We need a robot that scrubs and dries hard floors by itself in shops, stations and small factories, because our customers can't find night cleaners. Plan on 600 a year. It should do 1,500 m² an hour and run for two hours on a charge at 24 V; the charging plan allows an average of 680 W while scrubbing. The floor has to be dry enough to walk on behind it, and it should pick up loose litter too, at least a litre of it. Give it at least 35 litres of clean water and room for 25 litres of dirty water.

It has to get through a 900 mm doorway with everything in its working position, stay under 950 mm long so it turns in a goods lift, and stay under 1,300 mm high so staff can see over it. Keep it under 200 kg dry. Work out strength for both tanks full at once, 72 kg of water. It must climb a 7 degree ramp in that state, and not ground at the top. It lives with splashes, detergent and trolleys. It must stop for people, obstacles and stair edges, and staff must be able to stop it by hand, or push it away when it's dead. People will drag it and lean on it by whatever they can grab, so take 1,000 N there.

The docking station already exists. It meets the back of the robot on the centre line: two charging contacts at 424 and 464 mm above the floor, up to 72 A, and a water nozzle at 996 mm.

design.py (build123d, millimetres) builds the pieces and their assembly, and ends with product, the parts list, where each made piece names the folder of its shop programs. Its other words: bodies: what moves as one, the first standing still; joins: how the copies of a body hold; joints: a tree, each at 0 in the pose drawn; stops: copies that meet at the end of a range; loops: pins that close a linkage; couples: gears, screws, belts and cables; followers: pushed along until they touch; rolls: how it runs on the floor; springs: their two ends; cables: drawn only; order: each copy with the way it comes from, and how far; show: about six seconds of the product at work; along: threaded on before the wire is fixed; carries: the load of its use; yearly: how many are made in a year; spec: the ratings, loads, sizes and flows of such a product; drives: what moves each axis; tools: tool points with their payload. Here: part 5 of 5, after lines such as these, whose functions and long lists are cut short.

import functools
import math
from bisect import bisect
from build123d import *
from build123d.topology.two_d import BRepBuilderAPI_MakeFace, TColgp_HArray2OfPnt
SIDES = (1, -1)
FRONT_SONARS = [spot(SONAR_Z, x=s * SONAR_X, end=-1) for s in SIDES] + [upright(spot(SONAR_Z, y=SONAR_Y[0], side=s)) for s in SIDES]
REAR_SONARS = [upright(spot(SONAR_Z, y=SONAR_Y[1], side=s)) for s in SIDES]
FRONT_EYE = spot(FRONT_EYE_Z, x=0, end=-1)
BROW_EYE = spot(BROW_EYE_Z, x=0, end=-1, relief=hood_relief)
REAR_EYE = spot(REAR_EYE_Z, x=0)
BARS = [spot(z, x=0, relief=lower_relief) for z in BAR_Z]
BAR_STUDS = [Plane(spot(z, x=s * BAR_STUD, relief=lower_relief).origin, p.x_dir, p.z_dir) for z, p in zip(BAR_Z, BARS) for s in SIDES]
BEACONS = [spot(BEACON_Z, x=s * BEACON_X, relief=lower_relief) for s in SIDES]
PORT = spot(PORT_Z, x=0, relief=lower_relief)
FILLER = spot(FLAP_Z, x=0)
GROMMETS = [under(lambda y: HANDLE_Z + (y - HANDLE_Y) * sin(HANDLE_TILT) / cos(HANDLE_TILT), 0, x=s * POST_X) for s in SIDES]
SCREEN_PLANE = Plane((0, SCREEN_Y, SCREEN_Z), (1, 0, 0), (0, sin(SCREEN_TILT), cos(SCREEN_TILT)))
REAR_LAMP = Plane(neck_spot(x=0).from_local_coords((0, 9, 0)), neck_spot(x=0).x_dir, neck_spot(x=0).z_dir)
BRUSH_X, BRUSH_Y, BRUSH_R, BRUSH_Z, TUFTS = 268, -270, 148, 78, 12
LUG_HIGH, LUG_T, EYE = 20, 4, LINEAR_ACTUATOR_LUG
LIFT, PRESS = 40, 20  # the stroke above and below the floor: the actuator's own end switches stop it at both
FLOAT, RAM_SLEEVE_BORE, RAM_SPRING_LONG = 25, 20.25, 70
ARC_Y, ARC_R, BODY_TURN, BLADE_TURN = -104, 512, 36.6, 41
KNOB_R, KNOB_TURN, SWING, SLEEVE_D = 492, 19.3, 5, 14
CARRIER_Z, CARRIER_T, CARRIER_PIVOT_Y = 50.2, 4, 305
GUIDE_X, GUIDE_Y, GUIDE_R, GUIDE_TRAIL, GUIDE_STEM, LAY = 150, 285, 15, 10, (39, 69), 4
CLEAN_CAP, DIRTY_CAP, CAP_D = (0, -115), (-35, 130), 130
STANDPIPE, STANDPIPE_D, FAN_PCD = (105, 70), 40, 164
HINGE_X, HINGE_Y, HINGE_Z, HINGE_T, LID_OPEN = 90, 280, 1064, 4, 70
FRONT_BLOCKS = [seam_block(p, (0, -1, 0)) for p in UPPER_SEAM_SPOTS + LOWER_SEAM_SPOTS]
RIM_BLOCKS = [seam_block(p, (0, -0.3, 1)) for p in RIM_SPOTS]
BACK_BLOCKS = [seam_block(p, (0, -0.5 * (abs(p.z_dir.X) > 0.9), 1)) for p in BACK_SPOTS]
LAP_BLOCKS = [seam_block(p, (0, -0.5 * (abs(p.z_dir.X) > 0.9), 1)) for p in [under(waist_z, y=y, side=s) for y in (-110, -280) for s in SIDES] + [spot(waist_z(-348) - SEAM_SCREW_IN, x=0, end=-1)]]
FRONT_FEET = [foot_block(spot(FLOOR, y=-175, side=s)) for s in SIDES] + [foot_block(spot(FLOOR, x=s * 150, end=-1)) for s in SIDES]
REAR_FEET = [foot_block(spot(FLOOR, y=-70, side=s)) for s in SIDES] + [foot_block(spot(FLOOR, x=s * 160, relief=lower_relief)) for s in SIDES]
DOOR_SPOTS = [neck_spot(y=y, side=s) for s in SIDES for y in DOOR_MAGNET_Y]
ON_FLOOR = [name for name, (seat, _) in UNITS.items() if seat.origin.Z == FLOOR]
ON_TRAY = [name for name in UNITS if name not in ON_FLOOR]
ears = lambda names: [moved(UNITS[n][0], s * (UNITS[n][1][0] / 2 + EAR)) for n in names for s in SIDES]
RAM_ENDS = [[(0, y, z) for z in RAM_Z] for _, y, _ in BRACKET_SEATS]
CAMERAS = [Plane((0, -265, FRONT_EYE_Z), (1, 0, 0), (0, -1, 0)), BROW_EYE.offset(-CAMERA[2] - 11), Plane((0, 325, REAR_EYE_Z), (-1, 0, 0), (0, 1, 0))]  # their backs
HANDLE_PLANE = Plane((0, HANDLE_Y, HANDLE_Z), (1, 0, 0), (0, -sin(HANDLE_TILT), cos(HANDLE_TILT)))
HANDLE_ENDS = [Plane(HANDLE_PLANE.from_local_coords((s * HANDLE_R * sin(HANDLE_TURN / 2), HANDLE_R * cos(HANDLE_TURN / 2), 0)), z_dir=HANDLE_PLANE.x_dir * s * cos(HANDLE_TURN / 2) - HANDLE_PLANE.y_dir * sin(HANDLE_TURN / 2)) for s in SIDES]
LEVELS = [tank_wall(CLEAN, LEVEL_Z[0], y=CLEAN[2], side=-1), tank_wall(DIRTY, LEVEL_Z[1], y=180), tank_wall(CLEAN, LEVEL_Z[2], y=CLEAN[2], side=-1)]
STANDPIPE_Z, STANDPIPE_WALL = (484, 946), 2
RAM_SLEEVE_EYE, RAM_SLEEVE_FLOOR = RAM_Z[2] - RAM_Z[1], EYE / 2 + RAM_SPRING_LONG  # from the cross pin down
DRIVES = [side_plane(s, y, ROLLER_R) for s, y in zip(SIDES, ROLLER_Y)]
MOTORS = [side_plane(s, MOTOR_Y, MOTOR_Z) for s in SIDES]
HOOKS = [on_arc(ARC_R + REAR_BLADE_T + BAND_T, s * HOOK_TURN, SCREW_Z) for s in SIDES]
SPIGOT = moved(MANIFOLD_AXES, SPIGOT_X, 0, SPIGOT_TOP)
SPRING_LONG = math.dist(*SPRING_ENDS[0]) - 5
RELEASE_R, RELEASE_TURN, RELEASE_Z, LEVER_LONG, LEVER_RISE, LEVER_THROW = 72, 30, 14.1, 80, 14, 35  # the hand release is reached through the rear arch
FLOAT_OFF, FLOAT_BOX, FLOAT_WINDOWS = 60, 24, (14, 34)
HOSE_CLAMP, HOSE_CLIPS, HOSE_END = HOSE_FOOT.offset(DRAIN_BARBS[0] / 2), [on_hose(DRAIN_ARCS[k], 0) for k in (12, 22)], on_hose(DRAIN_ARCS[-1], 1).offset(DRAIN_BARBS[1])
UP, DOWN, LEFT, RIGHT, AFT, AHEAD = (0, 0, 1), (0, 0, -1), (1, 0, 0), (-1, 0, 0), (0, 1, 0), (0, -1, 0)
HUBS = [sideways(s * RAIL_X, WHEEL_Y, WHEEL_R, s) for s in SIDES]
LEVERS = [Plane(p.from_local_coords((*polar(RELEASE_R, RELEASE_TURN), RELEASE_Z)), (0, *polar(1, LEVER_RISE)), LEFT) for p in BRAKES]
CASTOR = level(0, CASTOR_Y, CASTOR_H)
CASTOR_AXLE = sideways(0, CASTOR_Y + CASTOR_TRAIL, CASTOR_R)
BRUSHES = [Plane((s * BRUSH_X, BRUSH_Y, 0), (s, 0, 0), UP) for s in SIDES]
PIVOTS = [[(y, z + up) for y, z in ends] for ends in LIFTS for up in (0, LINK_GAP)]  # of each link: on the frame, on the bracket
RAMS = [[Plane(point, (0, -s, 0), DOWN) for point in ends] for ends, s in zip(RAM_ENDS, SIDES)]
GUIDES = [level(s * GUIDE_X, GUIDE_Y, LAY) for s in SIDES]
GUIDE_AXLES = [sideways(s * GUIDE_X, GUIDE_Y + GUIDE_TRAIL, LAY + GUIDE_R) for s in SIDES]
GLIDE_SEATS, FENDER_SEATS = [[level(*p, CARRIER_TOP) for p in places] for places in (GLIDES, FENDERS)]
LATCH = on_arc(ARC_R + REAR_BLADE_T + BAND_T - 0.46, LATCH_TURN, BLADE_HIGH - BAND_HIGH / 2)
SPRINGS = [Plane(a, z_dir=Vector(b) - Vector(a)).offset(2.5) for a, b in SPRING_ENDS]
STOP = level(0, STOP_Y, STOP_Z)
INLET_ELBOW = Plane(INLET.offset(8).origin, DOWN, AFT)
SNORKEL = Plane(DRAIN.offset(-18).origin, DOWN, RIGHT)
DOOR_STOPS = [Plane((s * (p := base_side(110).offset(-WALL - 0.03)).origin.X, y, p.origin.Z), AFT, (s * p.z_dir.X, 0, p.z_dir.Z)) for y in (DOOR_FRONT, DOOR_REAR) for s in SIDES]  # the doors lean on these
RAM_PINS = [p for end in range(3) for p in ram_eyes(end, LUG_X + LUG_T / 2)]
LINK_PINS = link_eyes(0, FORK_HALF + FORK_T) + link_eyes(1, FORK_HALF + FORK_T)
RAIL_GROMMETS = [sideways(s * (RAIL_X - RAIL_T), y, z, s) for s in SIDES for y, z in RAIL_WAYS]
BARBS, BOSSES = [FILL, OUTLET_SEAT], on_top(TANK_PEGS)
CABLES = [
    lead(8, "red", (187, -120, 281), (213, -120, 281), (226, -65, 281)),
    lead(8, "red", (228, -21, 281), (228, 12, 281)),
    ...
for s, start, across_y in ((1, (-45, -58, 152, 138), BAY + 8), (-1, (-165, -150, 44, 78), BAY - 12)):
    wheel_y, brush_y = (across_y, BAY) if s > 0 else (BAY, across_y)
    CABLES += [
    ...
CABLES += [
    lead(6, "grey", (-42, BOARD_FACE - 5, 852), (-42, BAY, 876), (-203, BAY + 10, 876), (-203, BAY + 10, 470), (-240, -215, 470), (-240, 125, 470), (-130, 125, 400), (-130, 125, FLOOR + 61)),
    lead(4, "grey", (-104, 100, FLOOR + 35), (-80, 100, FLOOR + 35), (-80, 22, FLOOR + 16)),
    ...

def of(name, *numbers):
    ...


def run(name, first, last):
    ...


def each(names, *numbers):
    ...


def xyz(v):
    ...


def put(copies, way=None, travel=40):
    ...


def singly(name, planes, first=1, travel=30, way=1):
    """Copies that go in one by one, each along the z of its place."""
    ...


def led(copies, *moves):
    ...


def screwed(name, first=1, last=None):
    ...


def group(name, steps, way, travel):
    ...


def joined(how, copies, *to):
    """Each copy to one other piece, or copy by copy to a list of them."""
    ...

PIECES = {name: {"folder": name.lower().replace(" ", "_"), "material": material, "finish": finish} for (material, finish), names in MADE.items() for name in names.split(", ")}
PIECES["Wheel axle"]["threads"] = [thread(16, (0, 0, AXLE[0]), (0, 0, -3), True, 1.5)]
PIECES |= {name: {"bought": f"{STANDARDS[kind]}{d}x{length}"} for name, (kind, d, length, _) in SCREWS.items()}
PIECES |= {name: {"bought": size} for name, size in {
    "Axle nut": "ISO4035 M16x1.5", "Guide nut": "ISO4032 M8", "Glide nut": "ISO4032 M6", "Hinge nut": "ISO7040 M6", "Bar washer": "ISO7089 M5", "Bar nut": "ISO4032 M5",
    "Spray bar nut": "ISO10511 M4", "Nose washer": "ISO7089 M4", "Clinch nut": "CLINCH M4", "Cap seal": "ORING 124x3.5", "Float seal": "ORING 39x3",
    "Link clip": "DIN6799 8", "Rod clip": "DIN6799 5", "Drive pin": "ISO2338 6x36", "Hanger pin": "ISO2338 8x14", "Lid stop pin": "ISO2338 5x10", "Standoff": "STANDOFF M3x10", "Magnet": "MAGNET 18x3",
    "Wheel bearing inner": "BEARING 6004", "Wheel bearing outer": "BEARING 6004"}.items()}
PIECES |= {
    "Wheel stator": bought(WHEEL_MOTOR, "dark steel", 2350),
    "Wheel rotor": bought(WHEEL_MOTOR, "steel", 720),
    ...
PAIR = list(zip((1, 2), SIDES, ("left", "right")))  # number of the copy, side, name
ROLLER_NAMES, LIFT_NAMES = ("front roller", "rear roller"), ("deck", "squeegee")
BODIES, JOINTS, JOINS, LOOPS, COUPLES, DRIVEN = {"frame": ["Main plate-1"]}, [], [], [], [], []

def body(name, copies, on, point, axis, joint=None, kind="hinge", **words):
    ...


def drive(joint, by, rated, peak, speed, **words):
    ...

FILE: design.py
for n, s, side in PAIR:
    rim_screws = each("Wheel cover screw, Wheel cap screw", *range(6 * n - 5, 6 * n + 1)) + run("Disc screw", 3 * n - 2, 3 * n)
    body(f"{side} wheel", each("Wheel drum, Wheel cover, Wheel cap, Wheel rotor, Wheel seal, Brake disc, Encoder ring, Tyre, Hub plug", n) + of("Wheel bearing outer", n, n + 2) + rim_screws, "frame", HUBS[n - 1].origin, LEFT)
    drive(f"{side} wheel", each("Wheel stator, Wheel rotor", n), 18, 40, 672, brake=True)
    body(f"{side} brake lever", of("Brake lever", n), "frame", LEVERS[n - 1].origin, LEFT, f"{side} brake release", range=[0, LEVER_THROW], holds_by=each("Brake coil, Brake lever", n))
    body(f"{side} brush", each("Brush shaft, Side brush, Brush set screw", n), "frame", BRUSHES[n - 1].offset(BRUSH_Z).origin, (0, 0, -s))
    drive(f"{side} brush", each("Brush motor, Brush shaft", n), 1.5, 4, 660)
body("castor", ["Castor fork-1"], "frame", CASTOR.origin, UP, "castor swivel")
body("castor wheel", ["Castor wheel-1"], "castor", CASTOR_AXLE.origin, LEFT)
CARRIED = [
    each("Deck hood, Left deck plate, Right deck plate, Box rail, Spray bar, Debris box") + each("Strike plate, Magnet", 5) + each("Bearing housing, Idler stub, Idler plate, Stub screw, Roller motor, Belt, Belt guard, Spray bar screw, Spray bar nut", 1, 2)
    + each("Guard post, Guard screw, Idler screw, Roller bearing outer", 1, 2, 3, 4) + of("Roller bearing inner", 5, 6) + run("Housing screw", 1, 6) + run("Roller motor screw", 1, 8) + of("Actuator lug", 5, 6),
    ["Squeegee carrier-1"] + each("Guide stem, Guide weld nut, Guide nut, Glide screw, Glide nut, Fender stud, Spring post, Squeegee lug", 1, 2)]
for n, name in enumerate(LIFT_NAMES, 1):
    lower, upper, (top, foot, cross) = PIVOTS[2 * n - 2], PIVOTS[2 * n - 1], RAM_ENDS[n - 1]
    for link, pivots, word in ((2 * n - 1, lower, "lower"), (2 * n, upper, "upper")):
        body(f"{name} {word} link", of("Lift link", link) + of("Link bush", 2 * link - 1, 2 * link, 2 * link + 7, 2 * link + 8), "frame", (0, *pivots[0]), LEFT)
    body(f"{name} carrier", CARRIED[n - 1] + of("Link bracket", n) + each("Link pin, Link clip", *range(4 * n + 5, 4 * n + 9)) + each("Rod pin, Rod clip", n + 2), f"{name} lower link", (0, *lower[1]), LEFT)
    body(f"{name} actuator", each("Actuator case, Actuator motor", n), "frame", top, LEFT)
    # Under 0 the floor stops the tool, and the sleeve's spring takes the rest of the stroke.
    body(f"{name} rod", of("Actuator rod", n) + each("Rod pin, Rod clip", n + 4), f"{name} actuator", cross, UP, f"{name} lift", "slide", range=[-PRESS, LIFT])
    body(f"{name} sleeve", of("Lift sleeve", n), f"{name} rod", cross, UP, f"{name} float", "slide", range=[0, FLOAT])
    LOOPS += [{"between": [f"{name} upper link", f"{name} carrier"], "at": xyz((0, *upper[1])), "axis": LEFT}, {"between": [f"{name} sleeve", f"{name} carrier"], "at": xyz(foot), "axis": LEFT}]
    drive(f"{name} lift", each("Actuator case, Actuator rod", n), 1500, 1500, 6, brake=True)
for (n, s, _), name in zip(PAIR, ROLLER_NAMES):
    body(name, each("Roller spindle, Roller brush, Drive pin, Roller pulley, Roller pulley screw, Pulley spacer, Bearing spacer", n) + of("Roller bearing inner", n, n + 2) + of("Roller bearing outer", n + 4), "deck carrier", DRIVES[n - 1].origin, (s, 0, 0))
    body(f"{name} motor", each("Roller motor rotor, Motor pulley, Motor pulley screw", n), "deck carrier", MOTORS[n - 1].origin, (s, 0, 0))
    COUPLES.append({"follows": f"{name} motor", "drive": name, "between": each("Motor pulley, Roller pulley", n), "belt": f"Belt-{n}"})
    drive(name, each("Roller motor, Roller motor rotor", n), 3.6, 9, 3600)
for n, s, side in PAIR:
    body(f"{side} guide castor", of("Guide fork", n), "squeegee carrier", GUIDES[n - 1].offset(GUIDE_STEM[0]).origin, UP, f"{side} guide swivel")
    body(f"{side} guide wheel", of("Guide wheel", n), f"{side} guide castor", GUIDE_AXLES[n - 1].origin, LEFT)
    body(f"{side} fender", of("Fender roller", n), "squeegee carrier", FENDER_SEATS[n - 1].origin, UP)
body("squeegee", each("Squeegee body, Rear blade, Front blade, Front strap, Long band, Short band, Latch lever, Latch hook, Suction manifold, Hose cuff") + each("Guide sleeve, Star knob, Band block, Band screw, Manifold screw", 1, 2) + run("Strap screw", 1, 4) + of("Spring post", 3, 4),
     "squeegee carrier", (0, ARC_Y, CARRIER_Z), UP, "squeegee swing", range=[-SWING, SWING])
# The two friction hinges hold 7 N m: the lid weighs on them with 4.7 N m when shut, and 1.2 N m when open on a 10 degree slope.
body("lid", each("Lid, Lid pull, Lid strap, Touchscreen, Stop button, Stop nut") + each("Lid arm, Lid stop pin", 1, 2), "frame", (0, HINGE_Y, HINGE_Z), RIGHT, range=[0, LID_OPEN], holds_by=["Friction washer-1", "Lid arm-1"])
body("stop head", ["Stop head-1"], "lid", STOP.origin, DOWN, "emergency stop", "slide", range=[0, 5], holds_by=["Stop button-1", "Stop head-1"])

SONARS, BOTH, FOUR = run("Ultrasonic sensor", 1, 6), (1, 2), (1, 2, 3, 4)
POST_COPIES = each("Front post, Rear post", *BOTH)
JOINS += joined("weld", of("Side rail", *BOTH) + run("Cover tab", 1, 12) + POST_COPIES + of("Link hanger", *BOTH), "Main plate-1")
JOINS += joined("weld", of("Side rail", *BOTH) + ["Castor seat-1"], "Nose plate-1") + joined("weld", of("Brush bracket", *BOTH), of("Side rail", *BOTH))
JOINS += joined("weld", POST_COPIES, "Shelf-1", of("Post cap", *FOUR)) + joined("weld", of("Actuator lug", *FOUR) + ["Rear camera bracket-1"], "Shelf-1")
JOINS += joined("weld", ["Front camera bracket-1"] + each("Handle lug, Handle stay, Hinge lug", *BOTH), "Top deck-1") + joined("weld", of("Handle post", *BOTH), "Handle-1") + joined("weld", of("Lid arm", *BOTH), "Lid strap-1")
JOINS += joined("weld", each("Left deck plate, Right deck plate, Box rail, Link bracket"), "Deck hood-1") + joined("weld", ["Link bracket-2"] + of("Guide weld nut", *BOTH), "Squeegee carrier-1") + joined("weld", of("Actuator lug", 5, 6) + of("Squeegee lug", *BOTH), of("Link bracket", 1, 1, 2, 2))
JOINS += joined("weld", each("Latch lever, Latch hook"), each("Long band, Short band"))
JOINS += joined("press", each("Wheel seal, Wheel bearing outer", *BOTH), of("Wheel cover", *BOTH) * 2) + joined("press", of("Wheel bearing outer", 3, 4) + of("Hub plug", *BOTH), of("Wheel cap", *BOTH) * 2)
JOINS += joined("glue", of("Wheel bearing inner", *FOUR) + of("Wheel stator", *BOTH), of("Wheel axle", *BOTH) * 3)
JOINS += joined("glue", each("Wheel rotor, Tyre", *BOTH), of("Wheel drum", *BOTH) * 2) + joined("glue", each("Encoder head, Encoder ring", *BOTH), each("Wheel stator, Wheel cover", *BOTH))
JOINS += joined("press", run("Link bush", 1, 16), of("Lift link", 1, 1, 2, 2, 3, 3, 4, 4) * 2)
JOINS += joined("glue", of("Roller bearing outer", *FOUR), of("Bearing housing", *BOTH) * 2) + joined("press", of("Roller bearing outer", 5, 6), of("Roller brush", *BOTH))
JOINS += joined("press", of("Drive pin", *BOTH) + of("Roller bearing inner", *FOUR), of("Roller spindle", *BOTH) * 3)
JOINS += joined("glue", of("Spring post", *FOUR), ["Squeegee carrier-1"] * 2 + ["Squeegee body-1"] * 2) + joined("press", ["Hose cuff-1"], "Suction manifold-1")
CLINCH_NUTS = run("Clinch nut", 1, len(ears(ON_TRAY)))
JOINS += joined("press", of("Standoff", *FOUR) + CLINCH_NUTS, "Electronics tray-1") + joined("press", of("Lid stop pin", *BOTH), of("Lid arm", *BOTH)) + joined("glue", of("Handle cap", *BOTH), "Handle-1")
JOINS += joined("crimp", of("Rivet nut", *FOUR), of("Front post", 1, 1, 2, 2)) + joined("solder", of("Bar stud", *FOUR), of("Charging bar", 1, 1, 2, 2))
JOINS += joined("press", run("Cable bushing", 1, 6) + of("Hanger pin", *FOUR), "Main plate-1") + joined("press", of("Rail grommet", *FOUR), of("Side rail", 1, 1, 2, 2)) + joined("press", ["Fan sleeve-1"], "Shelf-1", "Standpipe-1")
TANKS = each("Clean tank, Recovery tank")
JOINS += joined("weld", each("Hose barb, Tank boss", *BOTH) + ["Overflow pipe-1"], TANKS[0]) + joined("weld", each("Standpipe, Inlet elbow, Drain socket") + of("Tank boss", 3, 4), TANKS[1])
JOINS += joined("press", of("Cap seal", *BOTH), TANKS, each("Clean tank cap, Inlet basket")) + joined("press", run("Switch grommet", 1, 3), TANKS * 2, run("Level switch", 1, 3))
JOINS += joined("press", of("Peg grommet", *FOUR), "Top deck-1", of("Tank boss", *FOUR)) + joined("glue", of("Hatch gasket", *BOTH) + each("Deck rim, Deck drain"), "Top deck-1")
JOINS += joined("press", ["Float seal-1"], "Standpipe-1", "Float valve-1") + joined("press", each("Drain elbow, Drain cap"), "Drain hose-1") + joined("clamp", ["Hose clamp-1"] + of("Hose clip", *BOTH), "Drain hose-1")
JOINS += joined("press", each("Drain elbow, Drain snorkel"), "Drain socket-1")  # the socket's O-ring seals it and its grab ring holds it
JOINS += joined("glue", of("Hose clip", *BOTH), "Hose channel-1")
JOINS += joined("glue", each("Lid pull, Lid strap, Touchscreen") + of("Lid arm", *BOTH), "Lid-1") + joined("glue", each("Camera bezel, Brow window") + run("Seam block", 22, 26), "Hood-1")
JOINS += joined("glue", each("Camera window, Rear cliff sensor"), each("Camera bezel, Rear lamp"))
JOINS += joined("glue", SONARS[:4] + run("Seam block", 1, 12) + run("Seam block", 22, 30), "Front shell-1") + joined("glue", run("Seam block", 13, 16) + of("Handle grommet", *BOTH), "Rear rim-1")
JOINS += joined("glue", SONARS[4:] + run("Seam block", 17, 21) + each("Hose channel, Fill flap, Fill funnel") + ["Camera window-2"], "Upper shell-1")
JOINS += joined("glue", run("Seam block", 31, 34) + of("Dock sensor", *BOTH) + ["Charger socket-1"], "Lower shell-1")
JOINS += joined("glue", run("Seam block", 35, 40) + each("Light strip, Bumper edge"), "Nose cover-1") + joined("glue", ["Rear lamp-1"] + of("Seam block", 41, 42), "Tail cover-1")
JOINS += joined("glue", each("Left skirt, Door pull") + of("Strike plate", 1, 2), "Left door-1") + joined("glue", ["Right skirt-1"] + of("Strike plate", 3, 4), "Right door-1")
JOINS += joined("glue", run("Magnet", 1, 5), run("Cover tab", 9, 12) + ["Right deck plate-1"]) + joined("glue", ["Strike plate-5"], "Debris box-1") + joined("magnet", run("Strike plate", 1, 5), run("Magnet", 1, 5))

# ---- Order of assembly
ORDER = put(["Main plate-1"]) + put(of("Hanger pin", *FOUR), DOWN, 16) + put(of("Side rail", *BOTH) + of("Link hanger", *BOTH) + run("Cover tab", 1, 12), DOWN) + put(["Nose plate-1"], AHEAD, 220) + put(["Castor seat-1"], DOWN)
ORDER += put(["Brush bracket-1"], LEFT) + put(["Brush bracket-2"], RIGHT) + put(POST_COPIES, UP)
ORDER += group("shelf", put(["Shelf-1"]) + put(of("Actuator lug", *FOUR), DOWN) + put(["Rear camera bracket-1"], UP), UP, 540) + put(of("Post cap", *FOUR), UP)
ORDER += put(of("Rivet nut", *FOUR), AHEAD) + put(run("Cable bushing", 1, 6), DOWN, 14) + singly("Rail grommet", RAIL_GROMMETS, travel=14)
for n, s, side in PAIR:
    out, inward = (s, 0, 0), (-s, 0, 0)
    ORDER += group(f"{side} wheel", put(of("Wheel cover", n)) + put(of("Wheel seal", n), inward) + put(each("Brake coil, Brake disc, Brake lever", n), inward) + screwed("Disc screw", 3 * n - 2, 3 * n)
                   + put(each("Wheel bearing inner, Wheel bearing outer", n), out) + put(of("Encoder ring", n), out) + put(of("Wheel axle", n), inward, 110) + put(of("Wheel key", n), DOWN, 8)
                   + group(f"{side} stator", put(of("Wheel stator", n)) + put(of("Encoder head", n), inward), out, 60)
                   + group(f"{side} drum", put(of("Wheel drum", n)) + put(of("Wheel rotor", n), inward, 70) + put(of("Tyre", n), out, 70), out, 70) + screwed("Wheel cover screw", 6 * n - 5, 6 * n)
                   + group(f"{side} cap", put(of("Wheel cap", n)) + put(each("Wheel bearing inner, Wheel bearing outer", n + 2), inward), out, 40) + screwed("Wheel cap screw", 6 * n - 5, 6 * n)
                   + put(of("Wheel circlip", n), out, 12) + put(of("Hub plug", n), out), out, 130)
    ORDER += screwed("Brake screw", 3 * n - 2, 3 * n) + put(of("Axle washer", n), inward) + put(of("Axle nut", n), inward) + put(each("Brush motor, Brush shaft", n), UP, 30) + screwed("Brush motor screw", 4 * n - 3, 4 * n)
ORDER += put(each("Castor plate, Castor fork, Castor wheel"), DOWN) + screwed("Castor screw")


def pinned(name, numbers, planes):
    """Pins, each with its E-clip."""
    return [step for n in numbers for step in put(of(name + " pin", n), planes[n - 1].z_dir, 36) + put(of(name + " clip", n), -planes[n - 1].x_dir, 16)]


for n, name in zip(BOTH, LIFT_NAMES):
    sprung = put(each("Actuator case, Actuator motor, Actuator rod", n)) + put(of(f"{name.title()} spring"), DOWN) + put(of("Lift sleeve", n), DOWN, 110) + pinned("Rod", [n + 4], RAM_PINS)
    ORDER += group(f"{name} actuator", sprung, DOWN, 500) + pinned("Rod", [n], RAM_PINS)
for n in (2, 1, 4, 3):
    ORDER += group(f"link {n}", put(of("Lift link", n)) + put(of("Link bush", 2 * n - 1, 2 * n + 7), LEFT, 10) + put(of("Link bush", 2 * n, 2 * n + 8), RIGHT, 10), DOWN, 120) + pinned("Link", (2 * n - 1, 2 * n), LINK_PINS)
DECK = put(["Deck hood-1"]) + put(["Left deck plate-1"], LEFT) + put(["Right deck plate-1"], RIGHT) + put(["Box rail-1"], DOWN) + put(each("Link bracket, Spray bar"), UP) + put(of("Actuator lug", 5, 6), UP) + screwed("Spray bar screw") + put(of("Spray bar nut", *BOTH), DOWN, 10)
for n, s, side in PAIR:
    out, inward, races = (s, 0, 0), (-s, 0, 0), lambda k: each("Roller bearing inner, Roller bearing outer", k)
    DECK += group(f"{side} spindle", put(of("Roller spindle", n)) + put(races(n), out, 70) + put(of("Bearing spacer", n), out, 60) + put(of("Bearing housing", n), out, 70)
                  + put(races(n + 2), out) + put(of("Drive pin", n), UP), out, 60) + screwed("Housing screw", 3 * n - 2, 3 * n)
    DECK += led(each("Roller motor, Roller motor rotor", n), (-s * 8, 0, 0), (0, -10.9, 0), (-s * 38, 0, 0)) + screwed("Roller motor screw", 4 * n - 3, 4 * n) + put(of("Pulley spacer", n), out)
    DECK += put(each("Roller pulley, Motor pulley", n), out, 30) + screwed("Roller pulley screw", n, n) + screwed("Motor pulley screw", n, n)
    DECK += [{"put": of("Belt", n), "in_place": "wound"}]  # laid on with the motor slid down, then tensioned
    DECK += put(of("Guard post", 2 * n - 1, 2 * n), out) + put(of("Belt guard", n), out) + screwed("Guard screw", 2 * n - 1, 2 * n)
    DECK += group(f"{side} roller", put(of("Roller brush", n)) + put(races(n + 4), inward, 50), inward, 520)
    DECK += group(f"{side} idler", put(of("Idler stub", n)) + put(of("Idler plate", n), inward) + screwed("Stub screw", n, n), inward, 60) + screwed("Idler screw", 2 * n - 1, 2 * n)
DECK += put(["Magnet-5"], LEFT) + group("debris box", put(["Debris box-1"]) + put(["Strike plate-5"], RIGHT), LEFT, 520)
ORDER += group("deck", DECK, DOWN, 200) + pinned("Link", range(9, 13), LINK_PINS) + led(["Rod pin-3"], (36, 0, 0), (0, 115, 0), (0, 0, -150)) + put(["Rod clip-3"], AHEAD, 16)
CARRIER = put(["Squeegee carrier-1"]) + put(["Link bracket-2"] + each("Guide weld nut, Spring post", *BOTH), UP) + put(each("Squeegee lug, Glide screw", *BOTH), UP) + put(of("Glide nut", *BOTH), UP)
for n in BOTH:
    CARRIER += put(each("Guide stem, Guide fork, Guide wheel", n), DOWN) + put(of("Guide nut", n), UP) + put(each("Fender stud, Fender roller", n), UP)
ORDER += group("carrier", CARRIER, DOWN, 120) + pinned("Link", range(13, 17), LINK_PINS) + pinned("Rod", [4], RAM_PINS)
ORDER += put(["Slot wall-1"], AHEAD, 220) + screwed("Slot wall screw") + put(["Battery-1"], RIGHT, 520) + screwed("Battery screw")
ORDER += led(["Inertial unit-1"], (0, 0, 5), (0, 300, 0)) + led(of("Floor screw", 3, 4), (0, 0, 12), (0, 300, 0)) + led(["Water pump-1"], (0, 0, 5), (0, 360, 0)) + led(["Water valve-1"], (0, 0, 5), (-280, 0, 0)) + screwed("Floor screw", 9, 10) + put(["Strainer-1"], UP, 70)
ORDER += led(each("Lidar, Speaker") + of("Cliff sensor", *BOTH), (0, 0, 50), (0, -160, 0)) + led(of("Wheel plug", *BOTH), (0, 0, 5), (0, 240, 0)) + led(of("Charge diode", *BOTH), (0, 0, 5), (0, 180, 0))
ORDER += led(each("Isolator, Main fuse, Control fuse, Charger fuse"), (0, 0, 35), (120, 0, 0)) + screwed("Floor screw", 1, 2) + screwed("Floor screw", 5, 8) + screwed("Floor screw", 11, 2 * len(ON_FLOOR) - 2)
ORDER += led(["Vacuum motor-1"], (0, 0, -8), (0, -30, 0), (330, 0, 0)) + screwed("Fan screw") + put(["Fan sleeve-1"], UP)
ORDER += led(["Silencer-1"], (-18, 0, 0), (0, 0, 22), (0, 85, 0), (-320, 0, 0)) + screwed("Floor screw", 2 * len(ON_FLOOR) - 1, -1) + led(of("Floor screw", 2 * len(ON_FLOOR)), (0, 0, 80), (-330, 0, 0))
ORDER += group("clean tank", put(["Clean tank-1"]) + singly("Hose barb", BARBS) + put(["Overflow pipe-1"], DOWN, 500) + put(of("Tank boss", *BOTH), UP)
               + put(of("Switch grommet", 1, 3), RIGHT) + put(of("Level switch", 1, 3), RIGHT, 60), UP, 540)
ORDER += group("recovery tank", put(["Recovery tank-1"]) + put(["Drain socket-1"], LEFT) + led(["Drain snorkel-1"], (-11, 0, 0), (DIRTY_CAP[0] - SNORKEL.origin.X + 20, DIRTY_CAP[1] - SNORKEL.origin.Y, 0), (0, 0, 520))
               + put(["Standpipe-1"], DOWN, 470) + put(["Inlet elbow-1"], AFT, 110) + put(of("Tank boss", 3, 4), UP)
               + singly("Switch grommet", LEVELS[1:2], 2) + put(["Level switch-2"], LEFT, 60) + [{"group": "float", "steps": put(["Float valve-1"]) + put(["Float seal-1"], DOWN, 20)}]
               + led(["@float"], (0, 0, 17), (DIRTY_CAP[0] + 10 - STANDPIPE[0], DIRTY_CAP[1] - STANDPIPE[1] - FLOAT_OFF / 2, 0), (0, 0, 160)), UP, 540)
ORDER += group("top deck", put(["Top deck-1"]) + put(["Front camera bracket-1"] + each("Handle lug, Handle stay, Hinge lug, Lid buffer", *BOTH) + of("Peg grommet", *FOUR), UP) + put(each("Deck rim, Deck drain") + of("Hatch gasket", *BOTH), DOWN), UP, 40) + screwed("Deck screw")
for n, plug in zip(BOTH, each("Clean tank cap, Inlet basket")):
    ORDER += group(f"cap {n}", put([plug]) + [{"put": of("Cap seal", n), "in_place": "opened"}], UP, 130)
ORDER += put(["Recovery tank cap-1"], UP)
TRAY = put(["Electronics tray-1"]) + put(of("Standoff", *FOUR) + CLINCH_NUTS, AFT) + put(each("Traction driver, Cleaning driver, Computer, Converter, Safety relay, Control board") + of("Contactor", *BOTH), AHEAD)
ORDER += group("tray", TRAY + screwed("Unit screw") + screwed("Board screw") + put(["Camera-2"], CAMERAS[1].z_dir) + screwed("Camera screw", 3, 4), AHEAD, 80) + screwed("Tray screw")
ORDER += put(["Camera-1"], AHEAD) + screwed("Camera screw", 1, 2) + put(["Camera-3"], AFT) + screwed("Camera screw", 5, 6)
LID_STEPS = put(["Lid-1"]) + put(["Lid pull-1"], DOWN) + group("lid arms", put(["Lid strap-1"]) + put(of("Lid arm", *BOTH), DOWN), DOWN, 60) + put(["Touchscreen-1"], SCREEN_PLANE.z_dir) + put(each("Stop button, Stop head"), UP, 60) + put(["Stop nut-1"], DOWN, 50)
ORDER += group("lid", LID_STEPS, UP, 120) + put(of("Friction washer", *BOTH), UP, 20) + screwed("Hinge screw")
for n, s, side in PAIR:
    ORDER += put(of("Disc spring", n), (s, 0, 0), 20) + put(of("Disc spring", n + 2), (s, 0, 0), 20) + put(each("Hinge nut, Lid stop pin", n), (s, 0, 0), 20)
RIM = put(["Rear rim-1"]) + singly("Handle grommet", GROMMETS)
UPPER = put(["Upper shell-1"]) + singly("Seam block", BACK_BLOCKS, 17, way=-1) + singly("Ultrasonic sensor", REAR_SONARS, 5) + put(["Hose channel-1"], (-0.5, -0.7, -0.5), 80)
UPPER += singly("Camera window", [REAR_EYE], 2) + [step for n, p in enumerate(HOSE_CLIPS, 1) for step in put(of("Hose clip", n), p.x_dir)] + singly("Fill funnel", [FILLER], travel=35) + singly("Fill flap", [FILLER]) + group("rim", RIM, (0, -0.25, 1), 100) + singly("Seam block", RIM_BLOCKS, 13, way=-1) + screwed("Seam screw", 13, 16)
LOWER = put(["Lower shell-1"]) + [step for k, p in enumerate(REAR_FEET) for step in put(of("Seam block", 31 + k), p.x_dir)] + singly("Dock sensor", BEACONS) + singly("Charger socket", [PORT])
for n, bar in zip(BOTH, BARS):
    LOWER += group(f"bar {n}", put(of("Charging bar", n)) + put(of("Bar stud", 2 * n - 1, 2 * n), -bar.z_dir), bar.z_dir, 30)
LOWER += singly("Bar washer", BAR_STUDS, way=-1) + singly("Bar nut", BAR_STUDS * 2, way=-1)
ORDER += group("rear shells", LOWER + group("upper shell", UPPER, (0, -0.25, 1), 100) + screwed("Seam screw", 17, 21), AFT, 560) + screwed("Foot screw", 5, 8)
ORDER += group("handle", put(["Handle-1"]) + put(of("Handle post", *BOTH), -HANDLE_PLANE.y_dir) + singly("Handle cap", HANDLE_ENDS), HANDLE_PLANE.y_dir, 200) + screwed("Handle screw")
HOOD = put(["Hood-1"]) + group("front eye", put(["Camera bezel-1"]) + singly("Camera window", [FRONT_EYE], way=-1), FRONT_EYE.z_dir, 30) + singly("Brow window", [BROW_EYE], way=-1)
FRONT = put(["Front shell-1"]) + singly("Ultrasonic sensor", FRONT_SONARS) + [step for k, p in enumerate(FRONT_FEET) for step in put(of("Seam block", 27 + k), p.x_dir)]
FRONT += group("hood", HOOD, UP, 100) + singly("Seam block", FRONT_BLOCKS, way=-1) + singly("Seam block", LAP_BLOCKS, 22, way=-1)
ORDER += group("front shells", FRONT, AHEAD, 500) + screwed("Seam screw", 1, 12) + screwed("Foot screw", 1, 4)
ORDER += put(["Drain elbow-1"], LEFT, 130) + [{"put": ["Drain hose-1"], "in_place": "threaded"}, {"put": ["Hose clamp-1"], "in_place": "wound"}]
ORDER += led(["Drain cap-1"], HOSE_END.z_dir * 14, HOSE_END.x_dir * 50)  # hose, clamp and cap are joined outside the groove, and then laid into it
ORDER += put(of("Side brush", *BOTH), DOWN) + screwed("Brush set screw")
ORDER += group("nose", put(["Nose cover-1"]) + put(run("Seam block", 35, 38), DOWN) + singly("Seam block", DOOR_STOPS[:2], 39, way=-1) + put(each("Light strip, Bumper edge"), AHEAD, 200), AHEAD, 250)
ORDER += put(of("Nose washer", *FOUR), DOWN, 10) + screwed("Nose screw")
ORDER += group("tail", put(["Tail cover-1"]) + singly("Seam block", DOOR_STOPS[2:], 41, way=-1) + singly("Rear lamp", [REAR_LAMP]) + singly("Rear cliff sensor", [REAR_LAMP]), AFT, 270) + screwed("Neck screw") + singly("Magnet", DOOR_SPOTS)
for n, s, side in PAIR:
    door = put([f"{side.title()} door-1"]) + put([f"{side.title()} skirt-1"] + ["Door pull-1"] * (s > 0), (s, 0, 0)) + put(of("Strike plate", 2 * n - 1, 2 * n), (-s, 0, 0))
    ORDER += group(f"{side} door", door, (s, 0, 0), 80)
BLADES = put(["Squeegee body-1"]) + put(["Suction manifold-1"] + of("Spring post", 3, 4), UP) + screwed("Manifold screw") + singly("Hose cuff", [SPIGOT])  # the manifold is bedded in silicone
BLADES += put(["Front blade-1"], AHEAD) + put(["Front strap-1"], AHEAD) + screwed("Strap screw") + put(["Rear blade-1"], AFT)
BLADES += group("bands", put(each("Long band, Short band")) + put(["Latch hook-1"], LATCH.z_dir) + put(["Latch lever-1"], LATCH.z_dir), AFT, 40) + singly("Band block", HOOKS) + screwed("Band screw")
ORDER += group("squeegee", BLADES, DOWN, 130) + led(of("Guide sleeve", *BOTH), (0, 0, 15), (0, 90, 0)) + led(of("Star knob", *BOTH), (0, 0, 30), (0, 90, 0)) + put(of("Centring spring", *BOTH), UP, 15)

SCRUB = lambda turns: {"left brush": 360 * turns, "right brush": 360 * turns, "front roller": 720 * turns, "rear roller": 720 * turns}
product = {
    "name": "Autonomous floor scrubber",
    "yearly": 600,
    "pieces": PIECES,
    "bodies": BODIES,
    "joins": JOINS,
    "joints": JOINTS,
    "loops": LOOPS,
    "couples": COUPLES,
    "drives": DRIVEN,
    "stops": [{"joint": "lid", "at": 0, "between": ["Lid arm-1", "Lid buffer-1"]}, {"joint": "lid", "at": LID_OPEN, "between": ["Lid stop pin-1", "Hinge lug-1"]}]
    + [{"joint": "squeegee swing", "at": s * SWING, "between": ["Guide sleeve-1", "Squeegee carrier-1"]} for s in SIDES]
    + [{"joint": f"{name} float", "at": end, "between": [f"Rod pin-{n + 4}", f"Lift sleeve-{n}"]} for n, name in zip(BOTH, LIFT_NAMES) for end in (0, FLOAT)],
    "springs": [{"copy": f"Centring spring-{n}", "from": ["squeegee carrier", xyz(p.origin)], "to": ["squeegee", xyz(p.offset(SPRING_LONG).origin)]} for n, p in enumerate(SPRINGS, 1)]
    + [{"copy": f"{name.title()} spring-1", "from": [f"{name} rod", xyz(ends[2].offset(EYE / 2).origin)], "to": [f"{name} sleeve", xyz(ends[2].offset(RAM_SLEEVE_FLOOR).origin)]} for name, ends in zip(LIFT_NAMES, RAMS)],
    "followers": [{"joint": f"{name} float", "between": [f"Lift sleeve-{n}", f"Rod pin-{n + 4}"], "toward": -1} for n, name in zip(BOTH, LIFT_NAMES)],
    "rolls": {"along": AHEAD, "wheels": [["left wheel", "Tyre-1"], ["right wheel", "Tyre-2"], ["castor wheel", "Castor wheel-1"]]},
    "tools": [{"on": "Shelf-1", "at": [0, 0, 750], "payload_kg": 72}],
    "carries": [{"on": ["Shelf-1"], "newtons": 720}],
    "cables": CABLES,
    "order": ORDER,
    "show": [
        {"move": {"deck lift": LIFT, "squeegee lift": LIFT, "lid": 60}, "seconds": 1.2},
        {"move": {"deck lift": 0, "squeegee lift": 0, "lid": 0}, "seconds": 1.2},
        {"move": {"roll": 600, "squeegee swing": 4, **SCRUB(2)}, "seconds": 2, "steady": True},
        {"move": {"roll": 1200, "squeegee swing": 0, **SCRUB(4)}, "seconds": 2, "steady": True}],
    "spec": {"size": [800, 800, 1200],  # the side brushes sweep 830; the body is 700 wide
             "grams": 180000, "volts": 24, "watts": 680, "run_hours": 2,
             "flows": [{"of": "air", "bar": 0.1, "in": xyz(INLET_ELBOW.from_local_coords((44, 0, 24))), "out": [*STANDPIPE, STANDPIPE_Z[0] + 4], "bore": 3}]},  # the pipes have 28 and 36; the basket's slots are 4 wide
}
